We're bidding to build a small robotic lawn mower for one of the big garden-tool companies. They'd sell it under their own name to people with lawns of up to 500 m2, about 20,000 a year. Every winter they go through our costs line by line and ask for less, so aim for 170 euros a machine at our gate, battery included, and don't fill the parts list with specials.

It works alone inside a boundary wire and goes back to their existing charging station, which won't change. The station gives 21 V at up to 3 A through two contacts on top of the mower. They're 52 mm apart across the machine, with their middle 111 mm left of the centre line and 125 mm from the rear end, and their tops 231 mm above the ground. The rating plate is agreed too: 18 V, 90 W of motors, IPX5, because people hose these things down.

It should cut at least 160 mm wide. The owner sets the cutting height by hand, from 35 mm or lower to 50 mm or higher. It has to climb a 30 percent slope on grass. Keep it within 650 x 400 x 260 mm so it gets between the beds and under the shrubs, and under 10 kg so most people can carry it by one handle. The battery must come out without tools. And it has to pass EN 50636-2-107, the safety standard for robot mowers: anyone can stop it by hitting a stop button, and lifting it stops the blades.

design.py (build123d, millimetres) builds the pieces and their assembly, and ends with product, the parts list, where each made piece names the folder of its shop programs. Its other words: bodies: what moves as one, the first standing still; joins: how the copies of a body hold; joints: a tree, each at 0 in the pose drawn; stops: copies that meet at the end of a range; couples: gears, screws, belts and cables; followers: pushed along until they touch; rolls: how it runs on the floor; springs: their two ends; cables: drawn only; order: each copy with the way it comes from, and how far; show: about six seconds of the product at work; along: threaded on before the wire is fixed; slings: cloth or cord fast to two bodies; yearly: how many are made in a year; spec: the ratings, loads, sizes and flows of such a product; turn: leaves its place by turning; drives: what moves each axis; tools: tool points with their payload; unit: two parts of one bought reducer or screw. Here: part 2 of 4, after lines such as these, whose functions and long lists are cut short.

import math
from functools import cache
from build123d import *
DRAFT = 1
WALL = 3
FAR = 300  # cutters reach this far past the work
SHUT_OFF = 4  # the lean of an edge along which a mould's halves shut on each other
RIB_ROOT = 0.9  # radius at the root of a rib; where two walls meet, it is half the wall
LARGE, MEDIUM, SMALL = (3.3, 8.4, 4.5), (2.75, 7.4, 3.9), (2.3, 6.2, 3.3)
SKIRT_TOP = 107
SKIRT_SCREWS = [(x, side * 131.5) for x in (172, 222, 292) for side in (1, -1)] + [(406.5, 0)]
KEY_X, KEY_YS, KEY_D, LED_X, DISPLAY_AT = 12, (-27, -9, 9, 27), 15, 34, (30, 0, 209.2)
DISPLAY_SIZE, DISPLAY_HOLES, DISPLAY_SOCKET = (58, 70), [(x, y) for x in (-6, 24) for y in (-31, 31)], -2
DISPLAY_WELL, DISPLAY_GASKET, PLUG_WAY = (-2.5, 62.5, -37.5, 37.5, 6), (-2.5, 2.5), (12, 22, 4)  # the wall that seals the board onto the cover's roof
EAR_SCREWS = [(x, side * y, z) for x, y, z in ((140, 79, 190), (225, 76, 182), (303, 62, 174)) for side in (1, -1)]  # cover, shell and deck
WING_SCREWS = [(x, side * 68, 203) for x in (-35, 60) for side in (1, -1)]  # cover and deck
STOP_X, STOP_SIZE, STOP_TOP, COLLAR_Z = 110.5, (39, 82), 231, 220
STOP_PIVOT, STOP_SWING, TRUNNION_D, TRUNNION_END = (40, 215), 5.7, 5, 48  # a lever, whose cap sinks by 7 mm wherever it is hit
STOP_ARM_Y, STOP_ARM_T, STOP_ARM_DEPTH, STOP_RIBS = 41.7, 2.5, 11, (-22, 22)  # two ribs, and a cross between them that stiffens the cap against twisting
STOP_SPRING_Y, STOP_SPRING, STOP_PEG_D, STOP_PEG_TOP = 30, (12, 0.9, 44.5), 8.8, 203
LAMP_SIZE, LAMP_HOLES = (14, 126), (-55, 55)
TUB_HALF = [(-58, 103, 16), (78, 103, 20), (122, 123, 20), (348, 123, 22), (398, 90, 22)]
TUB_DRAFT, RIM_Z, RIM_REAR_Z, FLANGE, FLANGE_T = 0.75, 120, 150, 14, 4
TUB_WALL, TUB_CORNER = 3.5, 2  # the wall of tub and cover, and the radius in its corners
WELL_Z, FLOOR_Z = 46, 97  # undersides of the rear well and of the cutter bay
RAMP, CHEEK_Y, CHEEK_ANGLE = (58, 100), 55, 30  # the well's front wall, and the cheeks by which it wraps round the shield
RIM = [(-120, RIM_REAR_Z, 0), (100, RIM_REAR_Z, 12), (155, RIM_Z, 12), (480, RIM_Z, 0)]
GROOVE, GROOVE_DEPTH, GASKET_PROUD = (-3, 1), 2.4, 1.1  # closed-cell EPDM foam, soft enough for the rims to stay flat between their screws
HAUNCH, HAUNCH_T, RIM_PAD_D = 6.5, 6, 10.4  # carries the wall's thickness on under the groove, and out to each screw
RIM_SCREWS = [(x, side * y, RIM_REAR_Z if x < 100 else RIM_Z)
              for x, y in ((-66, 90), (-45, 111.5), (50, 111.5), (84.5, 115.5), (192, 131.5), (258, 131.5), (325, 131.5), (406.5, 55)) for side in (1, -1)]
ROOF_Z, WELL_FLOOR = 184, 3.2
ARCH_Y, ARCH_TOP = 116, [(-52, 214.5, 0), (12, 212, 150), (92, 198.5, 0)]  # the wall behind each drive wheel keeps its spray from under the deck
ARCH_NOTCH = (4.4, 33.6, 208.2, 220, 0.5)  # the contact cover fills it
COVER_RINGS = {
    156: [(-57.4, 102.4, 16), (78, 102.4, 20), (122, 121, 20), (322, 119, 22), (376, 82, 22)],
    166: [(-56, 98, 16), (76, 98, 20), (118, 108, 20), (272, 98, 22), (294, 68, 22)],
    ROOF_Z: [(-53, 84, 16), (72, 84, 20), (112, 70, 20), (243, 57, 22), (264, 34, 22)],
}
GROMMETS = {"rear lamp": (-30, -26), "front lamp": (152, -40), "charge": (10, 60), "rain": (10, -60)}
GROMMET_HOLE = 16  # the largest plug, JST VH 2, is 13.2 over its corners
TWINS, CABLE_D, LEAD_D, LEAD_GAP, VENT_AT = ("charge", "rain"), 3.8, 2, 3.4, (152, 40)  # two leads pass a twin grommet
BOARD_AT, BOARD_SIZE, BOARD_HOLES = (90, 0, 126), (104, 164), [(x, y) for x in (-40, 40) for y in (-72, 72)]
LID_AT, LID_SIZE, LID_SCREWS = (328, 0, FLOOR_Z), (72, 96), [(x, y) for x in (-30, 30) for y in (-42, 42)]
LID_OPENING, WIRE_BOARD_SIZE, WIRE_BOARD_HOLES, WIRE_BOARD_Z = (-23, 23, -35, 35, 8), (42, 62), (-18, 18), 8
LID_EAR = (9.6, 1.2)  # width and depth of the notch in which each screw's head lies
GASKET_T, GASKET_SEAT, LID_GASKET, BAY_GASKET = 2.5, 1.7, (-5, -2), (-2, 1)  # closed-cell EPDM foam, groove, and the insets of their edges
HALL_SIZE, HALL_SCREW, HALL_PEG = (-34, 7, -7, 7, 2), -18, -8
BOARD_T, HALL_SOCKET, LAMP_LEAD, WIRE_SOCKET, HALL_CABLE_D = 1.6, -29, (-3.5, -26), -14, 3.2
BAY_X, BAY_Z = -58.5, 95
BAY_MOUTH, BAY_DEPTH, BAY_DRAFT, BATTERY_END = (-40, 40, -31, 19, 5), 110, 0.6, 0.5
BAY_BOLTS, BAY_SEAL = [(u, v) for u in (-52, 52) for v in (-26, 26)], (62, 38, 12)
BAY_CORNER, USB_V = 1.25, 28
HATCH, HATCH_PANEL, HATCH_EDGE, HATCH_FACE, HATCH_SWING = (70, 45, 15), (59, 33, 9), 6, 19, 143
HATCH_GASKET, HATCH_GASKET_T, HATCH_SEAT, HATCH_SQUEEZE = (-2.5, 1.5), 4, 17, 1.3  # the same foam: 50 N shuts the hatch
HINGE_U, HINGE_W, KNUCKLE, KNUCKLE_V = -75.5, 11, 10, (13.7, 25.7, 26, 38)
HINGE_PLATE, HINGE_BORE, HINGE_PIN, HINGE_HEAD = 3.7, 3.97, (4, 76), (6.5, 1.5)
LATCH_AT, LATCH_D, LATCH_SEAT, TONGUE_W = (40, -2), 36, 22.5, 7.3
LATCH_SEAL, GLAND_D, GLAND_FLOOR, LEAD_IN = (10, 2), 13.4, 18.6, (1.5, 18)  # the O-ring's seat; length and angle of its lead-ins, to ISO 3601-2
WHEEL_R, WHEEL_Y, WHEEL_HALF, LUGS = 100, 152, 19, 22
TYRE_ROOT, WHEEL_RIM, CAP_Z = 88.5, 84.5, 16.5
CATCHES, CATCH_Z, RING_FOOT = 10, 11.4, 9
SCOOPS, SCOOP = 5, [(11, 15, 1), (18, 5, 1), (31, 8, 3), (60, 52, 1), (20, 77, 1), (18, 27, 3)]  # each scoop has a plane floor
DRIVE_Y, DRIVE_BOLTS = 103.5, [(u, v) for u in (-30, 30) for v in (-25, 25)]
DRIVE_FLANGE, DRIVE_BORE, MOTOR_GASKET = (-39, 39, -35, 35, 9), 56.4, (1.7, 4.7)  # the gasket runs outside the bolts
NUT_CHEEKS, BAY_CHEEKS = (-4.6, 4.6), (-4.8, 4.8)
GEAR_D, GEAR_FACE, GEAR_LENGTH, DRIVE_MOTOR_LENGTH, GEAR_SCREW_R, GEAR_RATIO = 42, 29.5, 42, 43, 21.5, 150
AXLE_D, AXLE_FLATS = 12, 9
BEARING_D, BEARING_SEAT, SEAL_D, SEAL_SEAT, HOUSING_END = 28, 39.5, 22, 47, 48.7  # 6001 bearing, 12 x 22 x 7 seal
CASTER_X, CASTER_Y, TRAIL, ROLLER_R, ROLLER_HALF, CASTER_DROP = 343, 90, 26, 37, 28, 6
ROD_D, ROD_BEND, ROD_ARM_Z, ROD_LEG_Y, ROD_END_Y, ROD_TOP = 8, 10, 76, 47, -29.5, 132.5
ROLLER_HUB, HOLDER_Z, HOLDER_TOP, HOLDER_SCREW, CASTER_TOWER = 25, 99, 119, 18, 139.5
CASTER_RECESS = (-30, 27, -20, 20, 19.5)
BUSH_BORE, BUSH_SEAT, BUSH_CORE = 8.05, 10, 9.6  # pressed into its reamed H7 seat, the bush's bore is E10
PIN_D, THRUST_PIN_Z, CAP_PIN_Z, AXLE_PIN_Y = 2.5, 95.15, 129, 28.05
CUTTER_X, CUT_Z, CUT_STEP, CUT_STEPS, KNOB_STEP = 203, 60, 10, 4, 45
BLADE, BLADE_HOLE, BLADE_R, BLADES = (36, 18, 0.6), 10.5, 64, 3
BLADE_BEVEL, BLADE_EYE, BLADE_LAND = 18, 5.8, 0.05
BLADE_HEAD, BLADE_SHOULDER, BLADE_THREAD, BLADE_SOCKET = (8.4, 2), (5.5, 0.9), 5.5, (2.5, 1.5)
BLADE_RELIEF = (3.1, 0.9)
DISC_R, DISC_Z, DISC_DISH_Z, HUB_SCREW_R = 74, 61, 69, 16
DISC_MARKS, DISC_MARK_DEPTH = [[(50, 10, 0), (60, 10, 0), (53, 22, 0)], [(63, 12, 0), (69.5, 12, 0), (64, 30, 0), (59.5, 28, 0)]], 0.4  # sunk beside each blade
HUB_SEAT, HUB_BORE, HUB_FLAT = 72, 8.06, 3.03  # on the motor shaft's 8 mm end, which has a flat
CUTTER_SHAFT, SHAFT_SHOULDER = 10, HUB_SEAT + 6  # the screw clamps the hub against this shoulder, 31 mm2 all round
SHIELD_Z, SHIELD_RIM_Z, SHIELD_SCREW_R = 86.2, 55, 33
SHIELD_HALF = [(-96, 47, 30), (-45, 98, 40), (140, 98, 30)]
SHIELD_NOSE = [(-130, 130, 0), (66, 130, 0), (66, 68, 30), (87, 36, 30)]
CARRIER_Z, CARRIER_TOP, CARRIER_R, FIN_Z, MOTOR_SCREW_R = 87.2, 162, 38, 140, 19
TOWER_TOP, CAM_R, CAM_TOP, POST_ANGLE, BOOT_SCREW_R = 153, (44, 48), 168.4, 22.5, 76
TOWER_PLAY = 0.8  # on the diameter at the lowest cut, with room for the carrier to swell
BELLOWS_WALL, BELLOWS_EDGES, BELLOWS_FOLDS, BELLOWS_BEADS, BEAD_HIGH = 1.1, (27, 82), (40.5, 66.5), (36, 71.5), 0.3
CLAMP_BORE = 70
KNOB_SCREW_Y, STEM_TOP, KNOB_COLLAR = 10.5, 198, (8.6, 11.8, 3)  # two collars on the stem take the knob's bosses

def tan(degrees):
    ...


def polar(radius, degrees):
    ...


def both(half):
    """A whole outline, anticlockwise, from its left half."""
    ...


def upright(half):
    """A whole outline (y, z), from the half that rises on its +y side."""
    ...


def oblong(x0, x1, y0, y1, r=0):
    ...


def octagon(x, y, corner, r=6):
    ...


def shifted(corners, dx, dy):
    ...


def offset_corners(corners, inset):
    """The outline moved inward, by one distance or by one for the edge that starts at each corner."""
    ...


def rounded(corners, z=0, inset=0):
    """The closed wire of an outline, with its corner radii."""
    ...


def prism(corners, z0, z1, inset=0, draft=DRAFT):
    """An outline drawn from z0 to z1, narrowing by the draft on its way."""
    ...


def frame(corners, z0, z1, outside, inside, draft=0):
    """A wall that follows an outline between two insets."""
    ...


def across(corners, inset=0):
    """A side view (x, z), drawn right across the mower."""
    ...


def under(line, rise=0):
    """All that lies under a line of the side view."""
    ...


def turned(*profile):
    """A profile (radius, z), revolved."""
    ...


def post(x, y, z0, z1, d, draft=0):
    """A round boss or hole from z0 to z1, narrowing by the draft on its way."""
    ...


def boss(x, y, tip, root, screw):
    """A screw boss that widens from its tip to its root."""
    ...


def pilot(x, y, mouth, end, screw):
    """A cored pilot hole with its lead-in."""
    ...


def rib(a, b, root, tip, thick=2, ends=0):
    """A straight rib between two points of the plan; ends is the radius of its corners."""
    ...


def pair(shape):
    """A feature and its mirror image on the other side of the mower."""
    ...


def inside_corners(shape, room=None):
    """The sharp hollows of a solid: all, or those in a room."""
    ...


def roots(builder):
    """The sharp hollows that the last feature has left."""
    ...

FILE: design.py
# ---------------------------------------------------------------- the sealed chassis

def tub_walls(inset, z0=40, z1=160):
    """The tub's outline, true to size at the rim and widening upward."""
    return prism(both(TUB_HALF), z1, z0, inset - (z1 - RIM_Z) * tan(TUB_DRAFT), TUB_DRAFT)


def rim_band(outside, inside, low, high):
    """A strip that follows the rim round the tub and down its step."""
    return (frame(both(TUB_HALF), 100, 160, outside, inside) & under(RIM, high)) - under(RIM, low)


def caster_stations():
    return [(CASTER_X, CASTER_Y), (CASTER_X, -CASTER_Y)]


def board_posts():
    return [(BOARD_AT[0] + x, y) for x, y in BOARD_HOLES]


def boot_screws():
    return [polar(BOOT_SCREW_R, 30 + 60 * k) for k in range(6)]


@cache
def tub_hull(wall=0):
    """The tub's outside, or the room in it, without its wells."""
    (foot, head), hinge = RAMP, Pos(RAMP[0], CHEEK_Y)
    belly = across([(-200, WELL_Z, 0), (foot, WELL_Z, 10), (head, FLOOR_Z, 12), (450, FLOOR_Z, 0), (450, 200, 0), (-200, 200, 0)], wall)
    cheek = across([(0, WELL_Z, 0), (foot, WELL_Z, 10), (head, FLOOR_Z, 12), (160, FLOOR_Z, 0), (160, 190, 0), (0, 190, 0)], wall)
    with BuildPart() as hull:
        add(tub_walls(wall, z1=160 + wall))
        add(belly + pair(hinge * Rot(0, 0, -CHEEK_ANGLE) * hinge.inverse() * cheek), mode=Mode.INTERSECT)
        add(Plane.YZ * prism(upright([(82, WELL_Z - 4, 0), (150, 88, 0), (150, 200, 0)]), -FAR, 480, wall, 0), mode=Mode.INTERSECT)
    return hull.part


def board_wells(wall=0):
    return [post(x, y, BOARD_AT[2] - 11 + wall * 0.8, 40, 7 + 1.6 * wall, -1) for x, y in board_posts()]


def caster_wells(wall=0):
    """The recess of each caster's holder, and the tower over its stem."""
    top = CASTER_TOWER - 2.5 + wall * 2.5 / TUB_WALL
    with BuildPart() as well:
        add(prism(oblong(*CASTER_RECESS), HOLDER_Z + 3 + wall, 90, -wall * 0.85, -12))
        add(post(0, 0, top, 95, 15.6 + 1.5 * wall, -0.8))
        fillet(inside_corners(well.part) if wall else well.edges().group_by(Axis.Z)[-1], 1.2)
    return [Pos(x, y) * well.part for x, y in caster_stations()]


def tub_form(wall=0):
    """The tub's outside with the wells that are cored from below, or the room in it."""
    return tub_hull(wall) - [*caster_wells(wall), *board_wells(wall)]


def drive_plane(side=1):
    """The face of the tub that carries a motor housing; z points out along the axle."""
    return Plane((0, side * DRIVE_Y, WHEEL_R), (-side, 0, 0), (0, side, 0))


def bay_plane():
    return Plane((BAY_X, 0, BAY_Z), (0, -1, 0), (-1, 0, 0))


def drive_openings(side):
    return [drive_plane(side) * hole for hole in [post(0, 0, 2, -8, 56.2, 1)] + [post(u, v, -8, 2, 4.5) for u, v in DRIVE_BOLTS]]


def bay_openings():
    return [bay_plane() * hole for hole in [prism(oblong(-44.2, 44.2, -35.2, 34, 6), 2, -8)] + [post(u, v, -8, 2, 4.5) for u, v in BAY_BOLTS]]


def tower_bore():
    """It tapers like the carrier, which comes closest to it at the lowest cut."""
    carrier_r = CARRIER_R - (CARRIER_TOP - CUT_STEP * (CUT_STEPS - 1) - FLOOR_Z) * tan(0.55)
    return post(CUTTER_X, 0, FLOOR_Z, TOWER_TOP + 1, 2 * carrier_r + TOWER_PLAY, -0.55)


def make_tub():
    """The lower half of the sealed chassis; the drives and the main board stand in it."""
    floor, lowest = FLOOR_Z + TUB_WALL, FIN_Z - CUT_STEP * (CUT_STEPS - 1)
    lid_screws = [(LID_AT[0] + x, y) for x, y in LID_SCREWS]
    ring_screws = [(CUTTER_X + x, y) for x, y in boot_screws()]
    with BuildPart() as tub:
        add([tub_hull(), rim_band(-HAUNCH, 2, -HAUNCH_T, -1)])
        fillet(inside_corners(tub.part), TUB_CORNER)
        add((frame(both(TUB_HALF), 160, 100, -FLANGE - 0.4, 2, 0.55) & under(RIM)) - under(RIM, -FLANGE_T))
        add([post(x, y, z - 1, z - HAUNCH_T, RIM_PAD_D, 2) for x, y, z in RIM_SCREWS])
        add([drive_plane(side) * prism(upright([(39.5, -36, 10), (40.5, 47, 0)]), -2, 0, draft=0) for side in (1, -1)])
        add(bay_plane() * prism(upright([(54, -42, 6), (66, -30, 6), (67, 52, 0)]), -2, 0, draft=0))
        add([frame(both(TUB_HALF), 100, 170, -20, 8) - under(RIM), tub_hull(TUB_WALL), rim_band(*GROOVE, -GROOVE_DEPTH, 1)], mode=Mode.SUBTRACT)
        fillet(inside_corners(tub.part, tub_hull(TUB_WALL / 2)), TUB_CORNER)

        # Guide tower of the cutter lift, cable ducts, bulkheads, ribs round the tower, cradles of the drive motors
        with BuildPart(mode=Mode.PRIVATE) as walls:
            add([post(CUTTER_X, 0, floor - 1, TOWER_TOP, 2 * CARRIER_R + 7.2, 0.55), *board_wells(TUB_WALL)])
            add(pair(rib((88, 98), (312, 98), 55, RIM_Z - 2, 3.2, 1.4)))
            add([r for x in (156, 203, 250) for r in pair(rib((x, 97), (x, 125), floor - 1, floor + 10, 2.4))])
            add([rib((x, -125), (x, 125), floor - 1, RIM_Z - 2, 2.6) for x in (286, 376)])
            add(pair(rib((286, 58), (400, 58), floor - 1.5, RIM_Z - 3, 2.6)))
            add([Location((CUTTER_X, 0), 30 * k) * rib((BOOT_SCREW_R + 6, 0), (91, 0), floor - 1.2, floor + 9, 2.4, 1) for k in range(1, 12) if k != 6])
            add([r for y in (59, 72) for r in pair(rib((-60, y), (112, y), WELL_Z, WHEEL_R - 10, 2.9))])
            add([rib((x, -105), (x, 105), WELL_Z + 0.5, WELL_Z + 13, 2.4) for x in (-30, 0, 30)])
            add([boss(x, y, floor + 12, floor - 1, MEDIUM) for x, y in lid_screws + ring_screws])
            add(tub_hull(TUB_WALL / 2), mode=Mode.INTERSECT)
        add(walls.part)
        fillet(inside_corners(tub.part, tub_hull(TUB_WALL / 2)), RIB_ROOT)

        # The casters' wells, and cheeks that hold the lower nuts
        with BuildPart(mode=Mode.PRIVATE) as cheeks:
            add(caster_wells(TUB_WALL))
            add([r for u, v in DRIVE_BOLTS if v < 0 for cheek in NUT_CHEEKS
                 for r in pair(rib((u + cheek, DRIVE_Y), (u + cheek, DRIVE_Y - 10), WELL_Z + 2, WHEEL_R + v + 4, 2.4))])
            add([rib((BAY_X, u + cheek), (BAY_X + 10, u + cheek), WELL_Z + 1, BAY_Z + v + 4, 2.7) for u, v in BAY_BOLTS if v < 0 for cheek in BAY_CHEEKS])
            add(tub_hull(TUB_WALL / 2), mode=Mode.INTERSECT)
        add(cheeks.part)
        add([*caster_wells(), *board_wells(), *[drive_plane(side) * post(0, 0, -70, -10, GEAR_D + 0.6) for side in (1, -1)]], mode=Mode.SUBTRACT)

        # The tower's bore and slots, and the two ribs that stop the cam
        add(tower_bore(), mode=Mode.SUBTRACT)
        add(Pos(CUTTER_X, 0) * prism(oblong(-45, 45, -2.2, 2.2), lowest - 0.2, 160, draft=-0.55), mode=Mode.SUBTRACT)
        add(Pos(CUTTER_X, 0) * prism(octagon(CARRIER_R + 1.6, 4.5, 2.9, 0), lowest - 1.2, 160, draft=-0.55), mode=Mode.SUBTRACT)  # clears the fins' roots
        for angle, side in ((POST_ANGLE, -1), (POST_ANGLE + KNOB_STEP * (CUT_STEPS - 1), 1)):
            add(Location((CUTTER_X, 0), angle) * rib((55, side * 3.25), (61, side * 3.25), floor - 1, floor + 5, 2.5))

        # Bosses
        add([boss(x + reach, y, top, HOLDER_Z + 5, MEDIUM) for x, y in caster_stations() for reach, top in ((HOLDER_SCREW, 116), (-HOLDER_SCREW, CASTER_TOWER))])
        add([post(x + HALL_PEG, y, CASTER_TOWER - 1, CASTER_TOWER + 2.5, 2) for x, y in caster_stations()])
        add([boss(x, y, BOARD_AT[2], BOARD_AT[2] - 10, SMALL) for x, y in board_posts()])
        add([boss(x, y, SKIRT_TOP, RIM_Z - 3, LARGE) for x, y in SKIRT_SCREWS])
        add([rib((x, y), (x, y - math.copysign(10, y)) if y else (x - 10, 0), RIM_Z - 4, SKIRT_TOP + 0.5, 2.4) for x, y in SKIRT_SCREWS])  # gussets

        holes = [pilot(x, y, FLOOR_Z, floor + 10, MEDIUM) for x, y in lid_screws + ring_screws]
        holes += [pilot(x + reach, y, HOLDER_Z + 3, 114, MEDIUM) for x, y in caster_stations() for reach in (HOLDER_SCREW, -HOLDER_SCREW)]
        holes += [pilot(x - HOLDER_SCREW, y, CASTER_TOWER, 116, MEDIUM) for x, y in caster_stations()]
        holes += [pilot(x, y, BOARD_AT[2], BOARD_AT[2] - 9, SMALL) for x, y in board_posts()]
        holes += [pilot(x, y, SKIRT_TOP, RIM_Z, LARGE) for x, y in SKIRT_SCREWS]
        holes += [post(x, y, z, z - HAUNCH_T, LARGE[2], -0.6) for x, y, z in RIM_SCREWS]
        holes += [prism(shifted(oblong(*LID_OPENING), LID_AT[0], 0), 96, 102, draft=-1), *drive_openings(1), *drive_openings(-1), *bay_openings()]
        add(holes, mode=Mode.SUBTRACT)
    return tub.part


def make_chassis_gasket():
    with BuildPart() as gasket:
        add(rim_band(GROOVE[0] + 0.2, GROOVE[1] - 0.2, -GROOVE_DEPTH, GASKET_PROUD))
    return gasket.part


def cover_wells():
    """x, y and the top of each well through which a screw reaches the deck."""
    return [(x, y, z - 2.5) for x, y, z in EAR_SCREWS] + WING_SCREWS


@cache
def cover_hull(wall=0):
    def between(a, b, share):
        return [tuple(Vector(p) + (Vector(q) - Vector(p)) * share) for p, q in zip(a[0], b[0])], a[1] + (b[1] - a[1]) * share

    rings = [(offset_corners(both(TUB_HALF), wall - 0.5), 105 - wall), (offset_corners(both(TUB_HALF), wall), 130)]
    rings += [(offset_corners(both(half), wall * reach), z - wall * sink)
              for (z, half), sink, reach in zip(COVER_RINGS.items(), (0.65, 0.75, 1), (0.95, 0.85, 0.45))]
    if wall == TUB_WALL:  # a bevel fills the hollow of the shoulder
        rings[2:3] = [between(rings[2], rings[1], 0.1), between(rings[2], rings[3], 0.15)]
    with BuildPart() as hull:
        add(Solid.make_loft([rounded(*ring) for ring in rings], ruled=True))
        fillet(hull.edges().group_by(Axis.Z)[-1], TUB_CORNER + TUB_WALL - wall)
    return hull.part


def cover_towers(wall=0):
    return [post(x, y, z - wall * WELL_FLOOR / TUB_WALL, 150, 15.6 - 1.7 * wall, -2) for x, y, z in cover_wells()]


def cover_form(wall=0):
    return cover_hull(wall) + cover_towers(wall)


def cover_flange():
    """The flange, the cove in which it meets the cover, and the wall behind each drive wheel."""
    with BuildPart() as flange:
        add([prism(both(TUB_HALF), 105, 160, -0.35, 1.15), prism(both(TUB_HALF), 100, 160, -FLANGE - 3.2, 0.55) & under(RIM, TUB_WALL)])
        fillet(inside_corners(flange.part), TUB_WALL / 2)
        add(under(RIM, TUB_WALL + 2.2), mode=Mode.INTERSECT)
        add(pair(rib((ARCH_TOP[0][0], ARCH_Y), (ARCH_TOP[-1][0], ARCH_Y), RIM_REAR_Z + 2, 216, 3.2) & under(ARCH_TOP)))
        fillet(inside_corners(flange.part).filter_by_position(Axis.Y, -ARCH_Y, ARCH_Y), TUB_WALL / 2)
    return flange.part


def make_chassis_cover():
    """Shuts the tub on its gasket and carries the deck."""
    with BuildPart() as cover:
        add(cover_form())
        fillet(inside_corners(cover.part), 1.5)
        add(cover_flange())
        add([under(RIM, -3), prism(both(TUB_HALF), 160, 100, -FLANGE - 0.5, -0.55) & under(RIM), cover_hull(TUB_WALL)], mode=Mode.SUBTRACT)
        with BuildPart(mode=Mode.PRIVATE) as ribs:
            add([rib((x, -125), (x, 125), ROOF_Z, z, 2.5) for x, z in ((-15, 170), (40, 171), (80, 171), (254, 168), (352, 149))])
            add([r for x in (180, 210) for r in pair(rib((x, 58), (x, 125), ROOF_Z, 160, 2.5, 1))])
            add(pair(rib((-60, 44), (80, 44), ROOF_Z + 0.5, 172, 2.4)))
            add(cover_hull(TUB_WALL / 2), mode=Mode.INTERSECT)
        add(ribs.part)
        fillet(roots(cover), RIB_ROOT)
        add(cover_towers(TUB_WALL), mode=Mode.SUBTRACT)
        add([boss(x, y, z + 15, z + 1, LARGE) for x, y, z in RIM_SCREWS])
        fillet(roots(cover).filter_by(lambda edge: edge.is_closed), RIB_ROOT)
        add(Plane.XZ * prism(oblong(*ARCH_NOTCH), -ARCH_Y - 3, 3 - ARCH_Y, draft=0), mode=Mode.SUBTRACT)

        # Bearing of the knob's stem, with the seat of its O-ring
        add(Pos(CUTTER_X, 0) * turned((18, 172), (23.2, 172), (23.4, ROOF_Z - 2), (22.2, ROOF_Z), (22, 190), (18, 190)))
        fillet(inside_corners(cover.part, post(CUTTER_X, 0, 170, 190, 50)), 1.5)
        add(Pos(CUTTER_X, 0) * turned((0, 171), (21.3, 171), (21.3, 172), (20.8, 172.6), (20.8, 174.9), (19.1, 174.9), (18.85, 191),
                                      (0, 191)), mode=Mode.SUBTRACT)

        # Posts under the stop lever's trunnions, and its spring pegs; its sensor sits between these, inside
        add(pair(rib((STOP_PIVOT[0], STOP_ARM_Y + 1.7), (STOP_PIVOT[0], TRUNNION_END + 3), ROOF_Z - 1, STOP_PIVOT[1] - TRUNNION_D / 2 - 0.15, 3.2)))
        add([post(STOP_X, y, ROOF_Z - 1, STOP_PEG_TOP, STOP_PEG_D, 0.6) for y in (-STOP_SPRING_Y, STOP_SPRING_Y)])
        add([boss(STOP_X, HALL_SCREW, ROOF_Z + 11, ROOF_Z - 1, MEDIUM), post(STOP_X, HALL_PEG, ROOF_Z - 2, ROOF_Z - 6, 2)])
        holes = [prism(shifted(centred(*PLUG_WAY), DISPLAY_AT[0] + DISPLAY_SOCKET, 0), 178, 186), pilot(STOP_X, HALL_SCREW, ROOF_Z - TUB_WALL, ROOF_Z + 9, MEDIUM)]
        holes += [post(STOP_X, y, ROOF_Z - TUB_WALL, STOP_PEG_TOP - 2.5, 5, 0.6) for y in (-STOP_SPRING_Y, STOP_SPRING_Y)]
        holes += [pilot(x, y, z, z + 13, LARGE) for x, y, z in RIM_SCREWS]
        holes += [post(x, y, z - 5, z + 1, LARGE[2]) for x, y, z in cover_wells()] + [post(x, y, 178, 186, GROMMET_HOLE) for x, y in GROMMETS.values()]
        holes += [post(x, y, ROOF_Z - 0.5, 186, GROMMET_HOLE + 4) for x, y in GROMMETS.values()] + [post(*VENT_AT, 178, 186, 6)]
        add(holes, mode=Mode.SUBTRACT)
    return cover.part


def make_sensor_lid():
    (length, width), r, sunk = LID_SIZE, LID_EAR[0] / 2, LID_EAR[1]
    with BuildPart() as lid:
        add(prism(oblong(-length / 2, length / 2, -width / 2, width / 2, 6), 0, -WALL))
        add(frame(oblong(*LID_OPENING), 0, 2, 0.3, 2))
        add([boss(0, y, WIRE_BOARD_Z, -1, SMALL) for y in WIRE_BOARD_HOLES])
        add(frame(oblong(*LID_OPENING), -GASKET_SEAT, 1, LID_GASKET[0] - 0.4, LID_GASKET[1] + 0.4), mode=Mode.SUBTRACT)
        add([ear for x, y in LID_SCREWS if y > 0
             for ear in pair(prism(oblong(x - r, x + r, y - r, width, r - 0.1), sunk - WALL, -WALL - 1, draft=-3))], mode=Mode.SUBTRACT)
        add([pilot(0, y, WIRE_BOARD_Z, -1, SMALL) for y in WIRE_BOARD_HOLES] + [post(x, y, -4, 1, MEDIUM[2]) for x, y in LID_SCREWS], mode=Mode.SUBTRACT)
    return lid.part


def make_lid_gasket():
    with BuildPart() as gasket:
        add(frame(oblong(*LID_OPENING), 0, GASKET_T, *LID_GASKET))
    return gasket.part

# ---------------------------------------------------------------- battery bay and hatch

def knuckle(v0, v1, foot, reach=0):
    """A hinge knuckle between v0 and v1, standing on the plane at foot."""
    r = KNUCKLE / 2
    side = [(HINGE_U - r - 0.1, foot, 0), (HINGE_U + r + 0.1 + reach, foot, 0), (HINGE_U + r + reach, HINGE_W + r, r - 0.2 - reach),
            (HINGE_U - r, HINGE_W + r, r - 0.2)]
    return Plane.XZ * prism(side, -v0, -v1, draft=0) & prism(oblong(HINGE_U - 9, HINGE_U + 9, v0, v1), foot, 20, draft=0.6)


def hinge_bore(d):
    return Plane.XZ * post(HINGE_U, HINGE_W, -FAR, FAR, d)


def bay_room(wall=0):
    """The pocket that the battery slides into."""
    with BuildPart() as room:
        add(prism(oblong(*BAY_MOUTH), 4, -BAY_DEPTH - wall, -wall, BAY_DRAFT))
        fillet(room.edges().group_by(Axis.Z)[0], BAY_CORNER + wall)
    return room.part


def keeper_window():
    plan, top = oblong(54.8, 60.2, LATCH_AT[1] - 8.7, LATCH_AT[1] + 8.7), TONGUE_W + 3.1
    lean, draft = ((top + 1) * tan(angle) for angle in (SHUT_OFF, 0.6))
    return Solid.make_loft([rounded(plan, -1), rounded(plan, top, [lean, draft, lean, lean])], ruled=True)


def make_battery_bay():
    """Guides the pack onto its connector, and carries the hatch's hinge and keeper."""
    seal, middle = octagon(*BAY_SEAL), (BAY_MOUTH[2] + BAY_MOUTH[3]) / 2
    rim_top = HATCH_SEAT - HATCH_GASKET_T + HATCH_SQUEEZE
    with BuildPart() as bay:
        add(prism(octagon(65.5, 41.5, 13), 0, WALL))
        add(frame(seal, WALL - 1, rim_top, -1.2, 1.2, 0.6))
        fillet(inside_corners(bay.part), BAY_CORNER)
        add(bay_room(2.5) & prism(oblong(-FAR, FAR, -FAR, FAR), -FAR, 1, draft=0))
        fillet(inside_corners(bay.part), BAY_CORNER)
        add([prism(oblong(-70, -50, -40, 40, 2), 0, WALL), prism(oblong(-87, -61.5, -40.1, 40.1, 2), 0, HINGE_PLATE)])
        for front, half in ((56, 7.2), (59.8, 9.2)):  # keeper of the latch, and its back
            add(prism(oblong(front, 62, LATCH_AT[1] - half, LATCH_AT[1] + half), WALL - 1, TONGUE_W + 5.6))
        add([knuckle(*KNUCKLE_V[2:], 2), knuckle(-KNUCKLE_V[3], -KNUCKLE_V[2], 2)])
        add([boss(u, middle, -BAY_DEPTH - 10, -BAY_DEPTH - 1, SMALL) for u in (-24, 24)])
        hollows = [bay_room(), keeper_window(), hinge_bore(HINGE_BORE), frame(seal, -1, GASKET_SEAT, BAY_GASKET[0] - 0.4, BAY_GASKET[1] + 0.4)]
        hollows += [prism(oblong(HINGE_U - 2.6, HINGE_U + 2.6, side * 28.5, side * 35.5, 1), -1, 6.8) for side in (1, -1)]
        hollows += [post(u, v, -1, 4, 4.5) for u, v in BAY_BOLTS] + [pilot(u, middle, -BAY_DEPTH - 10, -BAY_DEPTH - 1.5, SMALL) for u in (-24, 24)]
        hollows += [prism(oblong(-17, 17, middle - 7, middle + 7, 1), -BAY_DEPTH - 4, -BAY_DEPTH + 1, draft=0),
                    prism(oblong(-8.1, 8.1, USB_V - 4.1, USB_V + 4.1), -1, 4, draft=0)]
        add(hollows, mode=Mode.SUBTRACT)
    return bay.part


def make_battery_gasket():
    with BuildPart() as gasket:
        add(frame(octagon(*BAY_SEAL), 0, GASKET_T, *BAY_GASKET))
    return gasket.part


def make_hatch_gasket():
    with BuildPart() as gasket:
        add(frame(octagon(*BAY_SEAL), 0, HATCH_GASKET_T, *HATCH_GASKET))
    return gasket.part


def make_hinge_pin():
    """A knurl under its head bites into the bay's lower knuckle."""
    (d, length), (head, high) = HINGE_PIN, HINGE_HEAD
    with BuildPart() as pin:
        add(turned((0, -length), (d / 2 - 0.4, -length), (d / 2, 0.8 - length), (d / 2, 0), (head / 2, 0), (head / 2, high - 0.4),
                   (head / 2 - 0.4, high), (0, high)))
    return pin.part


def hatch_form(wall=0):
    edge = octagon(*HATCH, 9)
    body = Solid.make_loft([rounded(edge, HATCH_EDGE - wall, wall), rounded(edge, HATCH_FACE - 1.5 - wall * 0.6, wall + 0.3),
                            rounded(edge, HATCH_FACE - wall, wall * 0.6 + 1.8)], ruled=True)
    return body + prism(octagon(*HATCH_PANEL, 8), HATCH_FACE - 1 - wall, LATCH_SEAT - wall, wall * 0.6 - 1, 30)


def latch_bore():
    """The latch's bearing, and the O-ring's seat with its lead-in."""
    r, (length, angle) = GLAND_D / 2, LEAD_IN
    mouth, top = r + length * tan(angle), LATCH_SEAT + 1
    with BuildPart() as bore:
        with BuildSketch(Plane.XZ):
            add(Face(rounded([(0, 5, 0), (5.15, 5, 0), (5.35, GLAND_FLOOR, 0), (r, GLAND_FLOOR, 0), (r, LATCH_SEAT - length, 1), (mouth, LATCH_SEAT, 0.3),
                              (mouth + 1, LATCH_SEAT, 0), (mouth + 1, top, 0), (0, top, 0)])))
        revolve(axis=Axis.Z)
    return bore.part


def make_battery_hatch():
    u, v = LATCH_AT
    with BuildPart() as hatch:
        add(hatch_form())
        add([knuckle(*KNUCKLE_V[:2], HATCH_EDGE, 1), knuckle(-KNUCKLE_V[1], -KNUCKLE_V[0], HATCH_EDGE, 1)])
        add([hatch_form(2.5), hinge_bore(4.3)], mode=Mode.SUBTRACT)
        add(frame(octagon(*BAY_SEAL), HATCH_SEAT - 1.5, HATCH_SEAT, HATCH_GASKET[0] - 0.2, HATCH_GASKET[1] + 0.2), mode=Mode.SUBTRACT)  # seat of the gasket
        add([rib((x, -26), (x, 14), LATCH_SEAT - 2, BATTERY_END + 0.2) for x in (-24, 8)])  # keep the battery on its contacts
        add(Pos(u, v) * turned((0, TONGUE_W + 3.2), (7.6, TONGUE_W + 3.2), (7.8, GLAND_FLOOR - 2.3), (9, GLAND_FLOOR - 0.8), (9, LATCH_SEAT - 1),
                               (0, LATCH_SEAT - 1)))
        fillet(inside_corners(hatch.part, prism(oblong(-30, u + 12, -28, 28), LATCH_SEAT - 3, LATCH_SEAT)), RIB_ROOT)
        guard = turned((11.2, TONGUE_W), (13.3, TONGUE_W), (13.45, LATCH_SEAT - 2), (11.05, LATCH_SEAT - 2))  # its two ends stop the tongue
        add(Pos(u, v) * (guard - prism(oblong(-5, 20, -5, 20), TONGUE_W, LATCH_SEAT, -0.03, 0.55)))
        add(Pos(u, v) * latch_bore(), mode=Mode.SUBTRACT)
    return hatch.part


def make_hatch_latch():
    shoulder, (length, angle) = TONGUE_W + 3, LEAD_IN
    with BuildPart() as latch:
        add(turned((0, LATCH_SEAT + 0.1), (LATCH_D / 2, LATCH_SEAT + 0.1), (LATCH_D / 2 - 0.05, LATCH_SEAT + 1.6), (LATCH_D / 2 - 0.8, LATCH_SEAT + 2.6),
                   (0, LATCH_SEAT + 2.6)))
        add(prism(oblong(-15, 15, -1.7, 1.7, 1), LATCH_SEAT + 2, LATCH_SEAT + 6.5, draft=4))
        add(turned((0, shoulder), (4.92 - length * tan(angle), shoulder), (4.92, shoulder + length), (5.04, LATCH_SEAT + 1), (0, LATCH_SEAT + 1)))
        add(prism(oblong(-3, 3, -3, 3, 0.8), TONGUE_W + 0.2, shoulder, draft=0))
        add(pilot(0, 0, TONGUE_W + 0.2, LATCH_SEAT + 0.6, MEDIUM), mode=Mode.SUBTRACT)
    return latch.part


def make_latch_tongue():
    """The ramp on its leading edge draws the hatch onto its gasket."""
    with BuildPart() as tongue:
        with BuildSketch():
            Circle(6.5)
            add(Face(rounded([(0, -5, 0), (19.5, -5, 3), (19.5, 5, 3), (0, 5, 0)])))
            RectangleRounded(6.15, 6.15, 0.8, mode=Mode.SUBTRACT)
        extrude(amount=3)
        add(Plane.YZ * prism([(-6, 1, 0), (-1, 3, 0), (-6, 3, 0)], 14.5, 21, draft=0), mode=Mode.SUBTRACT)
    return tongue.part


def make_usb_plug():
    with BuildPart() as plug:
        add(prism(oblong(-9, 9, -5, 5, 2), 0, 2, draft=3))
        add(prism(oblong(-3, 3, -0.8, 0.8, 0.5), 2, 6, draft=2))
        add(prism(oblong(-6.35, 6.35, -2.6, 0.2, 0.5), 0, -5, draft=1))
    return plug.part


# ---------------------------------------------------------------- drive

def gear_screws():
    return [polar(GEAR_SCREW_R, 45 + 90 * k) for k in range(4)]


def cast_housing():
    with BuildPart() as housing:
        add(prism(oblong(*DRIVE_FLANGE), 0, 4, draft=1.5))
        add(turned((0, 3), (33, 3), (32, 4), (31.2, 5.5), (30.5, GEAR_FACE + 1.5), (28.5, GEAR_FACE + 3.5), (17.6, GEAR_FACE + 3.5), (17.3, BEARING_SEAT + 1),
                   (14.5, BEARING_SEAT + 3.5), (14.3, HOUSING_END), (0, HOUSING_END)))
        with PolarLocations(0, 4):
            add(Solid.make_loft([rounded(oblong(29.5, 34.5, -1.6, 1.6), 3), rounded(oblong(29.5, 30.4, -1, 1), 24)], ruled=True))
        core = [(0, -1), (DRIVE_BORE / 2, -1), (27.2, GEAR_FACE), (13.7, GEAR_FACE), (13.2, BEARING_SEAT - 0.4), (10.7, BEARING_SEAT - 0.4),
                (10.25, SEAL_SEAT - 0.4), (7.2, SEAL_SEAT - 0.4), (7, HOUSING_END + 1), (0, HOUSING_END + 1)]
        hollows = [turned(*core), frame(oblong(*DRIVE_FLANGE), 0, GASKET_SEAT, MOTOR_GASKET[0] - 0.4, MOTOR_GASKET[1] + 0.4, 3)]
        hollows += [post(u, v, 4, -1, 4.6, 2) for u, v in DRIVE_BOLTS] + [post(x, y, GEAR_FACE + 3.5, GEAR_FACE - 1, 4.6, 2) for x, y in gear_screws()]
        add(hollows, mode=Mode.SUBTRACT)
    return housing.part


def housing_bore():
    """Radius and height along the seats of the bearing and the seal."""
    bearing, seal = BEARING_D / 2, SEAL_D / 2
    return [(bearing + 0.5, GEAR_FACE), (bearing, GEAR_FACE + 0.5), (bearing, BEARING_SEAT), (seal + 0.5, BEARING_SEAT),
            (seal, BEARING_SEAT + 0.5), (seal, SEAL_SEAT)]


def make_motor_housing():
    """Carries the gearmotor, the wheel bearing and the axle's seal through the tub's wall."""
    with BuildPart() as housing:
        add(cast_housing())
        add(turned((0, GEAR_FACE), *housing_bore(), (0, SEAL_SEAT)), mode=Mode.SUBTRACT)
    return housing.part


def make_motor_gasket():
    with BuildPart() as gasket:
        add(frame(oblong(*DRIVE_FLANGE), 0, GASKET_T, *MOTOR_GASKET))
    return gasket.part


def catch_windows():
    """The openings through which the mould forms the underside of each catch."""
    plan, (lean, draft) = oblong(77.2, 79, -4.2, 4.2), (-(CATCH_Z + 1) * tan(angle) for angle in (SHUT_OFF, 0.6))
    window = Solid.make_loft([rounded(plan, CATCH_Z), rounded(plan, -1, [lean, lean, lean, draft])], ruled=True)
    return [Rot(0, 0, 360 / CATCHES * (k + 0.5)) * window for k in range(CATCHES)]


def make_wheel():
    inner, seat = WHEEL_RIM - 3, CAP_Z - 3.15
    with BuildPart() as wheel:
        add(turned((0, 1), (inner - 0.3, 1), (inner, -16), (WHEEL_RIM - 0.3, -16), (WHEEL_RIM, 0), (WHEEL_RIM - 0.3, 16), (inner + 0.3, 16),
                   (inner - 0.2, 4.2), (77.7, 4.2), (77.5, seat), (75.2, seat), (75, 4.2), (9.6, 4.2), (9.3, 15), (0, 15)))
        fillet(inside_corners(wheel.part), 1.5)
        with PolarLocations(0, CATCHES):
            add(rib((19, 0), (inner + 1, 0), 2, -11, 2.4))
        add(turned((37, 2), (39.4, 2), (39.2, -11), (37.2, -11)))
        fillet(inside_corners(wheel.part), RIB_ROOT)
        with PolarLocations(0, CATCHES):
            add(rib((9, 0), (12.5, 0), 3, 13, 2.4))
        with PolarLocations(0, CATCHES, 180 / CATCHES):  # they hold the ring by its bead
            add(Plane.XZ * prism([(76.5, CATCH_Z, 0), (78.9, CATCH_Z, 0), (78.9, CATCH_Z + 0.4, 0), (77.9, seat, 0), (76.5, seat, 0)], -4, 4, draft=0))
        add(catch_windows(), mode=Mode.SUBTRACT)
        add(rib((75.5, 0), (78.2, 0), 4, CAP_Z - 0.7, 2))  # keys the cover
        add(post(0, 0, 0, 16, AXLE_D + 0.1) & prism(oblong(-9, 9, -AXLE_FLATS / 2 - 0.05, AXLE_FLATS / 2 + 0.05), 0, 16, draft=0), mode=Mode.SUBTRACT)
    return wheel.part


def make_tyre():
    pitch = 360 / LUGS
    lug = [(TYRE_ROOT - 2, -5, 0), (TYRE_ROOT + 2.5, -2.6, 3), (WHEEL_R - 0.02, -1.5, 0.8), (WHEEL_R - 0.02, 1.5, 0.8), (TYRE_ROOT + 2.5, 2.6, 3),
           (TYRE_ROOT - 2, 5, 0)]
    lip, seat = WHEEL_RIM - 2, WHEEL_RIM - 0.3
    with BuildPart() as tyre:
        add(turned((WHEEL_RIM, 0), (seat, -16), (lip, -16), (lip + 0.1, -WHEEL_HALF), (TYRE_ROOT - 0.3, -WHEEL_HALF), (TYRE_ROOT, 0),
                   (TYRE_ROOT - 0.3, WHEEL_HALF), (lip + 0.1, WHEEL_HALF), (lip, 16), (seat, 16)))
        add([Rot(0, 0, (k + shift) * pitch) * prism(lug, 0, side * WHEEL_HALF) for k in range(LUGS) for shift, side in ((0, 1), (0.5, -1))])
    return tyre.part


def cover_face(drop=0):
    """All that lies behind the wheel cover's face, with its five scoops and its centre cap."""
    slope = Plane((0, 0, 5.2 - drop), z_dir=(*polar(-0.145, 57), 1))
    scoop = prism(SCOOP, 7 - drop, 20 - drop, 0.4, -22) - slope * prism(oblong(-FAR, FAR, -FAR, FAR), -40, 0, draft=0)
    with BuildPart() as face:
        add(turned((0, 0), (78.3 + drop, 0), (78.3 + drop, CAP_Z - drop), (63, CAP_Z - drop), (25, 15 - drop), (19, 11.5 - drop), (0, 11.5 - drop)))
        with PolarLocations(0, SCOOPS):
            add(scoop, mode=Mode.SUBTRACT)
        add(turned((0, 1), (17.2 - drop, 1), (15.8 - drop, 26.5 - drop / 2), (14.3 - drop / 2, 28 - drop), (0, 28 - drop)))
    return face.part


def make_wheel_cover():
    with BuildPart() as cover:
        add(cover_face())
        add([cover_face(2), prism(oblong(75.2, 80, -1.2, 1.2), 10, 20, draft=0), post(0, 0, -1, 2, 170)], mode=Mode.SUBTRACT)
    return cover.part


def make_wheel_ring():
    """Its bead has a ramp on both sides: with the cavity gone, the skirt springs out by 1% and strips off the core."""
    tab, bead = [(64.5, -11, 2), (77.5, -19.2, 0), (77.5, 19.2, 0), (64.5, 11, 2)], CATCH_Z - 0.55
    with BuildPart() as ring:
        add(turned((75, CAP_Z), (79.1, CAP_Z), (79.2, bead + 0.8), (78.4, bead), (78.4, bead - 0.4), (79.3, RING_FOOT), (81, RING_FOOT),
                   (80.9, WHEEL_HALF - 0.7), (80.3, WHEEL_HALF), (75.8, WHEEL_HALF)))
        with PolarLocations(0, SCOOPS, 21):
            add(prism(tab, CAP_Z, WHEEL_HALF, draft=15))
            add(prism([(67.5, -9, 1), (74.5, -13.5, 1), (74.5, 13.5, 1), (67.5, 9, 1)], WHEEL_HALF + 0.2, WHEEL_HALF - 1.1, draft=35), mode=Mode.SUBTRACT)
    return ring.part


# ---------------------------------------------------------------- casters

def rod_corners():
    return [(0, 0, ROD_TOP), (0, 0, ROD_ARM_Z), (-TRAIL, ROD_LEG_Y, ROD_ARM_Z), (-TRAIL, ROD_LEG_Y, ROLLER_R), (-TRAIL, ROD_END_Y, ROLLER_R)]


def arm_angle():
    return math.degrees(math.atan2(ROD_LEG_Y, -TRAIL))


def make_caster_rod():
    with BuildPart() as rod:
        with BuildLine() as path:
            FilletPolyline(*rod_corners(), radius=ROD_BEND)
        with BuildSketch(Plane.XY.offset(ROD_TOP)):
            Circle(ROD_D / 2)
        sweep(path=path.wire())
        chamfer(rod.faces().filter_by(GeomType.PLANE).edges(), 0.5)
        with Locations([Location((0, 0, z), arm_angle()) for z in (THRUST_PIN_Z, CAP_PIN_Z)]):
            Cylinder(PIN_D / 2, 12, rotation=(0, 90, 0), mode=Mode.SUBTRACT)
        with Locations((-TRAIL, AXLE_PIN_Y, ROLLER_R)):
            Cylinder(PIN_D / 2, 12, mode=Mode.SUBTRACT)
    return rod.part


def make_roller_half():
    r, h, bore = ROLLER_R, ROLLER_HALF, ROD_D / 2 + 0.15
    with BuildPart() as half:
        with BuildSketch(Plane.XZ):
            with BuildLine():
                ThreePointArc((r, 0), (r - 1.6, 13), (r - 6, h - 2))
                Polyline((r - 6, h - 2), (r - 8, h), (16, h), (11, ROLLER_HUB), (bore, ROLLER_HUB), (bore + 0.24, 0), (7, 0), (7.3, ROLLER_HUB - 3),
                         (12, ROLLER_HUB - 3), (17, h - 3.5), (r - 9, h - 3.5))
                ThreePointArc((r - 9, h - 3.5), (r - 4.9, 12.5), (r - 3.5, 0))
                Line((r - 3.5, 0), (r, 0))
            make_face()
        revolve(axis=Axis.Z)
        fillet(inside_corners(half.part).filter_by_position(Axis.Z, 0, ROLLER_HUB - 0.1), 1.75)
        with PolarLocations(0, 6):
            add(rib((6.8, 0), (r - 7.5, 0), ROLLER_HUB - 0.2, 12, 1.8))
        # Tongue round one half of the rim, groove round the other: two halves locate each other
        add(turned((r - 2.25, 0), (r - 1.25, 0), (r - 1.25, -1), (r - 2.25, -1)) & prism(oblong(-40, 40, 1, 40), -2, 1, draft=0))
        add(turned((r - 2.35, 0), (r - 1.15, 0), (r - 1.15, 1.05), (r - 2.35, 1.05)) & prism(oblong(-40, 40, -40, -0.8), -1, 2, draft=0), mode=Mode.SUBTRACT)
    return half.part


def moulded_holder():
    mouth, core = BUSH_SEAT / 2 + 0.4, BUSH_CORE / 2
    with BuildPart() as holder:
        add(prism(oblong(-25, 25, -14, 14, 13.5), HOLDER_Z + 3, HOLDER_Z))
        add(post(0, 0, HOLDER_Z + 2, HOLDER_TOP, 16.3, 0.8))
        add(turned((0, HOLDER_Z), (mouth, HOLDER_Z), (core, HOLDER_Z + 0.6), (core - 0.2, HOLDER_TOP - 0.8), (mouth, HOLDER_TOP),
                   (0, HOLDER_TOP)), mode=Mode.SUBTRACT)
        add([post(x, 0, 95, 105, MEDIUM[2]) for x in (-HOLDER_SCREW, HOLDER_SCREW)], mode=Mode.SUBTRACT)
    return holder.part


def make_caster_holder():
    """One reamed bore seats both bushes, so that the stem falls freely."""
    with BuildPart() as holder:
        add(moulded_holder())
        add(post(0, 0, HOLDER_Z, HOLDER_TOP, BUSH_SEAT), mode=Mode.SUBTRACT)
    return holder.part


def cap_pin_hole():
    return Location((0, 0, CAP_PIN_Z), (0, 90, 0)) * post(0, 0, -FAR, FAR, PIN_D)


def make_magnet_cap():
    """Holds the caster in its holder, and the magnet that falls away from the lift sensor."""
    foot = HOLDER_TOP + 1 + CASTER_DROP
    with BuildPart() as cap:
        add(turned((4.4, foot), (7, foot), (6.8, ROD_TOP + 4), (0, ROD_TOP + 4), (0, ROD_TOP + 3.05), (3.08, ROD_TOP + 3.05), (3.08, ROD_TOP),
                   (4.05, ROD_TOP), (4.05, foot + 0.4)))
        add(cap_pin_hole(), mode=Mode.SUBTRACT)
    return cap.part


# ---------------------------------------------------------------- cutter and height adjuster

def shield_screws():
    return [polar(SHIELD_SCREW_R, 45 + 90 * k) for k in range(4)]


def motor_screws():
    return [polar(MOTOR_SCREW_R, 90 * k) for k in range(4)]


def make_motor_carrier():
    """A cup that slides in the tub's tower; its two fins ride on the cam."""
    foot, floor, bore = CARRIER_R - (CARRIER_TOP - CARRIER_Z) * tan(0.55), CARRIER_Z + WALL, CUTTER_SHAFT / 2 + 1.5
    with BuildPart() as carrier:
        add(turned((bore, CARRIER_Z - 8), (13.6, CARRIER_Z - 8), (13.8, CARRIER_Z), (foot, CARRIER_Z), (CARRIER_R, CARRIER_TOP),
                   (CARRIER_R - 2.8, CARRIER_TOP), (foot - 2.8, floor),
                   (11.4, floor), (11, floor - 0.6), (11, floor - 9), (bore, floor - 9)))
        fillet(inside_corners(carrier.part).filter_by_position(Axis.Z, CARRIER_Z - 1, floor + 1), 1.4)
        fin = Plane.YZ * prism([(-2, FIN_Z, 1.95), (2, FIN_Z, 1.95), (2.2, CARRIER_TOP, 0), (-2.2, CARRIER_TOP, 0)], CARRIER_R - 2, 51, draft=0)
        fin &= post(0, 0, CARRIER_TOP, 130, 100, 1)
        add([fin, Rot(0, 0, 180) * fin])
        fillet(roots(carrier), RIB_ROOT)
        add([boss(x, y, floor + 12, floor - 1, MEDIUM) for x, y in shield_screws()])
        fillet(roots(carrier), RIB_ROOT)
        add([pilot(x, y, CARRIER_Z, floor + 10, MEDIUM) for x, y in shield_screws()] + [post(x, y, 85, 92, 4.3) for x, y in motor_screws()], mode=Mode.SUBTRACT)
    return carrier.part


def cam_track():
    """Angle and height along one ramp: a notch for each cutting height, and the post that the coupling turns."""
    seat, track = FIN_Z - 0.13, [(9, FIN_Z + 0.9), (4.5, FIN_Z + 0.9)]
    for k in range(CUT_STEPS):
        track += [(-k * KNOB_STEP, seat - k * CUT_STEP), (-k * KNOB_STEP - 4.5, seat - k * CUT_STEP + 1)]
    return track + [(track[-1][0] - 5, track[-1][1])]


def make_height_cam():
    """Turns round the tower; the cutter's weight keeps the fins in its notches."""
    floor, (inner, outer) = FLOOR_Z + TUB_WALL, CAM_R
    lean = (CAM_TOP - floor) * tan(0.55)
    track = cam_track()
    sections = []
    for k, (angle, z) in enumerate(track):
        widen = {0: 1.2, len(track) - 1: -1.2}.get(k, 0)
        sections.append(Rot(0, 0, angle) * Wire.make_polygon([(36, 0, z), (58, 0, z), (58, widen, 175), (36, widen, 175)]))
    ramp = Solid.make_loft(sections, ruled=True)
    with BuildPart() as cam:
        add(turned((inner - 2.2, floor + 1.2), (inner - 1, floor), (54, floor), (53.97, floor + 3), (outer, floor + 3), (outer - lean, CAM_TOP),
                   (inner + lean, CAM_TOP), (inner, floor + 3), (inner - 2.1, floor + 3)))
        add([ramp, Rot(0, 0, 180) * ramp], mode=Mode.SUBTRACT)
        add(Rot(0, 0, POST_ANGLE) * prism(oblong(53, 60, -2, 2), floor, floor + 3, draft=0))
        add(Rot(0, 0, POST_ANGLE) * prism(oblong(-55, 55, -2.15, 2.15), CAM_TOP - 6, CAM_TOP + 1, draft=-3), mode=Mode.SUBTRACT)
    return cam.part


def make_knob_coupling():
    """The knob's stem, whose two blades drop into the cam's slots."""
    bar, (bore, outside, high) = CAM_TOP + 0.3, KNOB_COLLAR
    with BuildPart() as coupling:
        add(turned((16.2, bar), (25, bar), (24.97, bar + 3), (18.9, bar + 3), (18.6, STEM_TOP), (0, STEM_TOP), (0, STEM_TOP - 2.6), (15.9, STEM_TOP - 2.6)))
        fillet(inside_corners(coupling.part), 1.25)
        for angle in (POST_ANGLE, POST_ANGLE + 180):
            add(Rot(0, 0, angle) * prism(oblong(22, 52, -5, 5, 2), bar, bar + 3))
            add(Rot(0, 0, angle) * prism(oblong(24, 51, -2, 2), bar + 1, CARRIER_TOP + 1.3, -0.05, 1))
        for y in (-KNOB_SCREW_Y, KNOB_SCREW_Y):
            add(post(0, y, STEM_TOP, STEM_TOP + high, outside, DRAFT))
            add([post(0, y, STEM_TOP, STEM_TOP + high, bore, -DRAFT), post(0, y, 195, 205, LARGE[2])], mode=Mode.SUBTRACT)
    return coupling.part


def bellows_levels():
    low, high = SHIELD_Z + BELLOWS_WALL / 2, FLOOR_Z - BELLOWS_WALL / 2
    return low, (low + high) / 2, high


def make_bellows():
    """Three flat leaves of 50 Shore A that open into cones: 3 N at the lowest cut, against 10 N of cutter. A bead seals each flange."""
    (low, middle, high), (bore, rim), (inner, outer) = bellows_levels(), BELLOWS_EDGES, BELLOWS_FOLDS
    half = BELLOWS_WALL / 2
    with BuildPart() as bellows:
        with BuildSketch(Plane.XZ):
            with BuildLine():
                FilletPolyline((bore + half, low), (outer, low), (outer, middle), (inner, middle), (inner, high), (rim - half, high), radius=2.3)
                offset(amount=half)
            make_face()
        revolve(axis=Axis.Z)
        add([turned((r - 0.6, z + half), (r + 0.6, z + half), (r + 0.25, z + half + BEAD_HIGH), (r - 0.25, z + half + BEAD_HIGH))
             for r, z in zip(BELLOWS_BEADS, (low, high))])
        add([post(x, y, 84, 88, 3.6) for x, y in shield_screws()] + [post(x, y, 94, 98, 3.6) for x, y in boot_screws()], mode=Mode.SUBTRACT)
    return bellows.part


def make_clamp_ring():
    """Its rim seats on the tub."""
    top, rim = FLOOR_Z - BELLOWS_WALL, BELLOWS_EDGES[1] + 0.3
    with BuildPart() as ring:
        add(turned((CLAMP_BORE, top), (rim, top), (rim, FLOOR_Z), (rim + 1.8, FLOOR_Z), (rim + 1.8, top), (rim + 1.75, top - 3), (CLAMP_BORE + 1, top - 3),
                   (CLAMP_BORE, top - 1)))
        add([post(x, y, 90, 98, MEDIUM[2]) for x, y in boot_screws()], mode=Mode.SUBTRACT)
    return ring.part


def shield_form(wall=0):
    """The hood over the disc, or the room under it."""
    plan = both(SHIELD_HALF)
    with BuildPart() as form:
        add(Solid.make_loft([rounded(plan, SHIELD_RIM_Z - wall, wall * 0.7 - 3.2), rounded(plan, SHIELD_Z - wall, wall * 0.7 + 8)], ruled=True))
        fillet(form.edges().group_by(Axis.Z)[-1], 1.5 * WALL - wall)
    return form.part


def shield_nose():
    """The hood is open toward the uncut grass."""
    return prism(both(SHIELD_NOSE), 50, 90, -0.6, SHUT_OFF)


def shield_drains():
    return [(x, side * 104.5) for x in (-28, 2, 32, 55) for side in (1, -1)]


def make_shield():
    with BuildPart() as shield:
        add(shield_form())
        add(prism(both(SHIELD_HALF), SHIELD_RIM_Z, SHIELD_RIM_Z + 3, -10))
        fillet(inside_corners(shield.part), WALL / 2)
        add(shield_form(WALL), mode=Mode.SUBTRACT)
        add(shield_nose(), mode=Mode.INTERSECT)
        add(post(0, 0, SHIELD_Z - 1, CARRIER_Z, 2 * BELLOWS_EDGES[0] - 0.6))  # seats on the carrier, inside the bellows
        add([post(0, 0, 80, 90, 50, 0.55)] + [post(x, y, 80, 90, MEDIUM[2]) for x, y in shield_screws()] + [post(x, y, 50, 58.5, 3)
            for x, y in shield_drains()], mode=Mode.SUBTRACT)
    return shield.part


def hub_screws():
    return [polar(HUB_SCREW_R, 30 + 120 * k) for k in range(3)]


def blade_pivots():
    return [polar(BLADE_R, 360 / BLADES * k) for k in range(BLADES)]


def cutter_flat(z0, z1):
    """The hub's bore, with the flat that carries the torque."""
    return post(0, 0, z0, z1, HUB_BORE) & prism(oblong(-5, HUB_FLAT, -5, 5), z0, z1, draft=0)


def cast_hub():
    with BuildPart() as hub:
        add(turned((2.2, HUB_SEAT - 6), (9.5, HUB_SEAT - 6), (10, HUB_SEAT), (22, HUB_SEAT), (21.65, HUB_SEAT + 10.5), (19.9, HUB_SEAT + 10.5),
                   (19.4, SHAFT_SHOULDER + 0.6), (18.7, SHAFT_SHOULDER), (2.8, SHAFT_SHOULDER)))
    return hub.part


def make_disc_hub():
    with BuildPart() as hub:
        add(cast_hub())
        add([cutter_flat(60, 80)] + [post(x, y, 70, 85, 4) for x, y in hub_screws()], mode=Mode.SUBTRACT)
    return hub.part


def make_blade_disc():
    top = DISC_Z + WALL
    with BuildPart() as disc:
        add(turned((10.1, DISC_DISH_Z), (26, DISC_DISH_Z), (42, DISC_Z), (DISC_R - 1, DISC_Z), (DISC_R, DISC_Z + 1), (DISC_R - 0.1, top + 4),
                   (DISC_R - 2.4, top + 4), (DISC_R - 2.6, top),
                   (42.8, top), (26.8, DISC_DISH_Z + WALL), (10.1, DISC_DISH_Z + WALL)))
        with PolarLocations(0, 2 * BLADES, 30):
            add(rib((36, 0), (DISC_R - 2, 0), top + 0.5, top + 3, 2.2) + rib((42, 0), (DISC_R - 1.5, 0), top - 1, top + 0.6, 2.25))
        with PolarLocations(0, BLADES):
            add([mark for plan in DISC_MARKS for mark in pair(prism(plan, DISC_Z - 1, DISC_Z + DISC_MARK_DEPTH, draft=0))], mode=Mode.SUBTRACT)
        add([post(x, y, top - 1, DISC_Z + 9, 10.4, 1) for x, y in blade_pivots()])
        add([post(x, y, 60, DISC_Z + 7, 5) for x, y in blade_pivots()] + [post(x, y, 65, 75, 4.3) for x, y in hub_screws()], mode=Mode.SUBTRACT)
    return disc.part


def blade_plan():
    return oblong(-BLADE_HOLE, BLADE[0] - BLADE_HOLE, -BLADE[1] / 2, BLADE[1] / 2, 0.6)


def make_blade():
    _, width, thick = BLADE
    with BuildPart() as blade:
        with BuildSketch():
            add(Face(rounded(blade_plan())))
            Circle(BLADE_EYE / 2, mode=Mode.SUBTRACT)
        extrude(amount=thick)
        add(pair(Plane.YZ * prism([(width / 2, BLADE_LAND, 0), (width / 2, 1 + BLADE_LAND, 0), (width / 2 - 1 / tan(BLADE_BEVEL), 1 + BLADE_LAND, 0)], -20,
                                  40, draft=0)), mode=Mode.SUBTRACT)
    return blade.part


def make_blade_screw():
    """Countersunk; the blade swings on its shoulder, which seats on the insert. It goes in with thread lock."""
    (head, high), (shoulder, long), (key, deep), (neck, relief) = BLADE_HEAD, BLADE_SHOULDER, BLADE_SOCKET, BLADE_RELIEF
    with BuildPart() as screw:
        add(turned((0, -long - BLADE_THREAD), (2, -long - BLADE_THREAD), (2, -long - relief), (neck / 2, -long - relief), (neck / 2, -long),
                   (shoulder / 2, -long), (shoulder / 2, 0), (head / 2, (head - shoulder) / 2), (head / 2, high), (0, high)))
        with BuildSketch(Plane.XY.offset(high)):
            RegularPolygon(key / 2, 6, major_radius=False)
        extrude(amount=-deep, mode=Mode.SUBTRACT)
    return screw.part


def make_stop_spring():
    outside, wire, fitted = STOP_SPRING
    with BuildPart() as spring:
        with BuildSketch():
            Circle(outside / 2)
            Circle(outside / 2 - wire, mode=Mode.SUBTRACT)
        extrude(amount=fitted)
    return spring.part

# ---------------------------------------------------------------- boards

def board(plan, holes):
    with BuildPart() as laminate:
        with BuildSketch():
            add(Face(rounded(plan)))
            for x, y, d in holes:
                with Locations((x, y)):
                    Circle(d / 2, mode=Mode.SUBTRACT)
        extrude(amount=BOARD_T)
    return laminate.part


def centred(length, width, r=2):
    return oblong(-length / 2, length / 2, -width / 2, width / 2, r)


BOARDS = {  # outline and holes
    "main": (centred(*BOARD_SIZE), [(x, y, 3.2) for x, y in BOARD_HOLES]),
    "boundary": (centred(*WIRE_BOARD_SIZE, 6), [(0, y, 3.2) for y in WIRE_BOARD_HOLES]),
    "hall": (oblong(*HALL_SIZE), [(HALL_SCREW, 0, 3.7), (HALL_PEG, 0, 2.2)]),
    "display": (centred(*DISPLAY_SIZE), [(x, y, 3.2) for x, y in DISPLAY_HOLES]),
    "lamp": (centred(*LAMP_SIZE), [(0, y, 3.2) for y in LAMP_HOLES]),
}


def make_main_board():
    return board(*BOARDS["main"])


def make_boundary_board():
    return board(*BOARDS["boundary"])


def make_hall_board():
    return board(*BOARDS["hall"])


def make_display_board():
    return board(*BOARDS["display"])


def make_lamp_board():
    return board(*BOARDS["lamp"])


# ---------------------------------------------------------------- bought units

def make_drive_motor():
    """Stator and case of a drive motor; z as for the motor housing."""
    front = GEAR_FACE - GEAR_LENGTH
    back, r = front - DRIVE_MOTOR_LENGTH, GEAR_D / 2
    with BuildPart() as motor:
        add(turned((2.6, front), (r, front), (r, back + 1), (r - 1, back), (0, back), (0, back + 3), (2.6, back + 3), (2.6, back + 7), (11.5, back + 7),
                   (11.5, front - 5), (2.6, front - 5)))
    return motor.part


def make_drive_rotor():
    front = GEAR_FACE - GEAR_LENGTH
    back = front - DRIVE_MOTOR_LENGTH
    with BuildPart() as rotor:
        add(turned((0, back + 3.1), (2.55, back + 3.1), (2.55, back + 8), (11, back + 8), (11, front - 6), (2.55, front - 6), (2.55, front + 1),
                   (4.5, front + 1), (4.5, front + 8), (0, front + 8)))
    return rotor.part


def make_gearbox():
    back, r = GEAR_FACE - GEAR_LENGTH, GEAR_D / 2
    with BuildPart() as gearbox:
        add(turned((17.5, back), (r, back), (r, GEAR_FACE - 7), (27, GEAR_FACE - 7), (27, GEAR_FACE), (13.95, GEAR_FACE), (13.95, GEAR_FACE + 2),
                   (11, GEAR_FACE + 2), (11, GEAR_FACE), (6.05, GEAR_FACE),
                   (6.05, GEAR_FACE - 9), (17.5, GEAR_FACE - 9)))
        add([post(x, y, GEAR_FACE - 7, GEAR_FACE + 1, 4) for x, y in gear_screws()], mode=Mode.SUBTRACT)
    return gearbox.part


def make_output_shaft():
    """The planet carriers and the axle that they turn; the wheel's washer seats on its end."""
    back, step = GEAR_FACE - GEAR_LENGTH, WHEEL_Y + 1 - DRIVE_Y
    end = step + 14
    with BuildPart() as shaft:
        add(turned((5, back + 1), (17, back + 1), (17, GEAR_FACE - 9.1), (6, GEAR_FACE - 9.1), (6, end - 0.8), (5.2, end), (2.5, end), (2.5, end - 14),
                   (0, end - 14), (0, back + 8.5), (5, back + 8.5)))
        add(pair(prism(oblong(-8, 8, AXLE_FLATS / 2, 8), step, end + 1, draft=0)), mode=Mode.SUBTRACT)
    return shaft.part
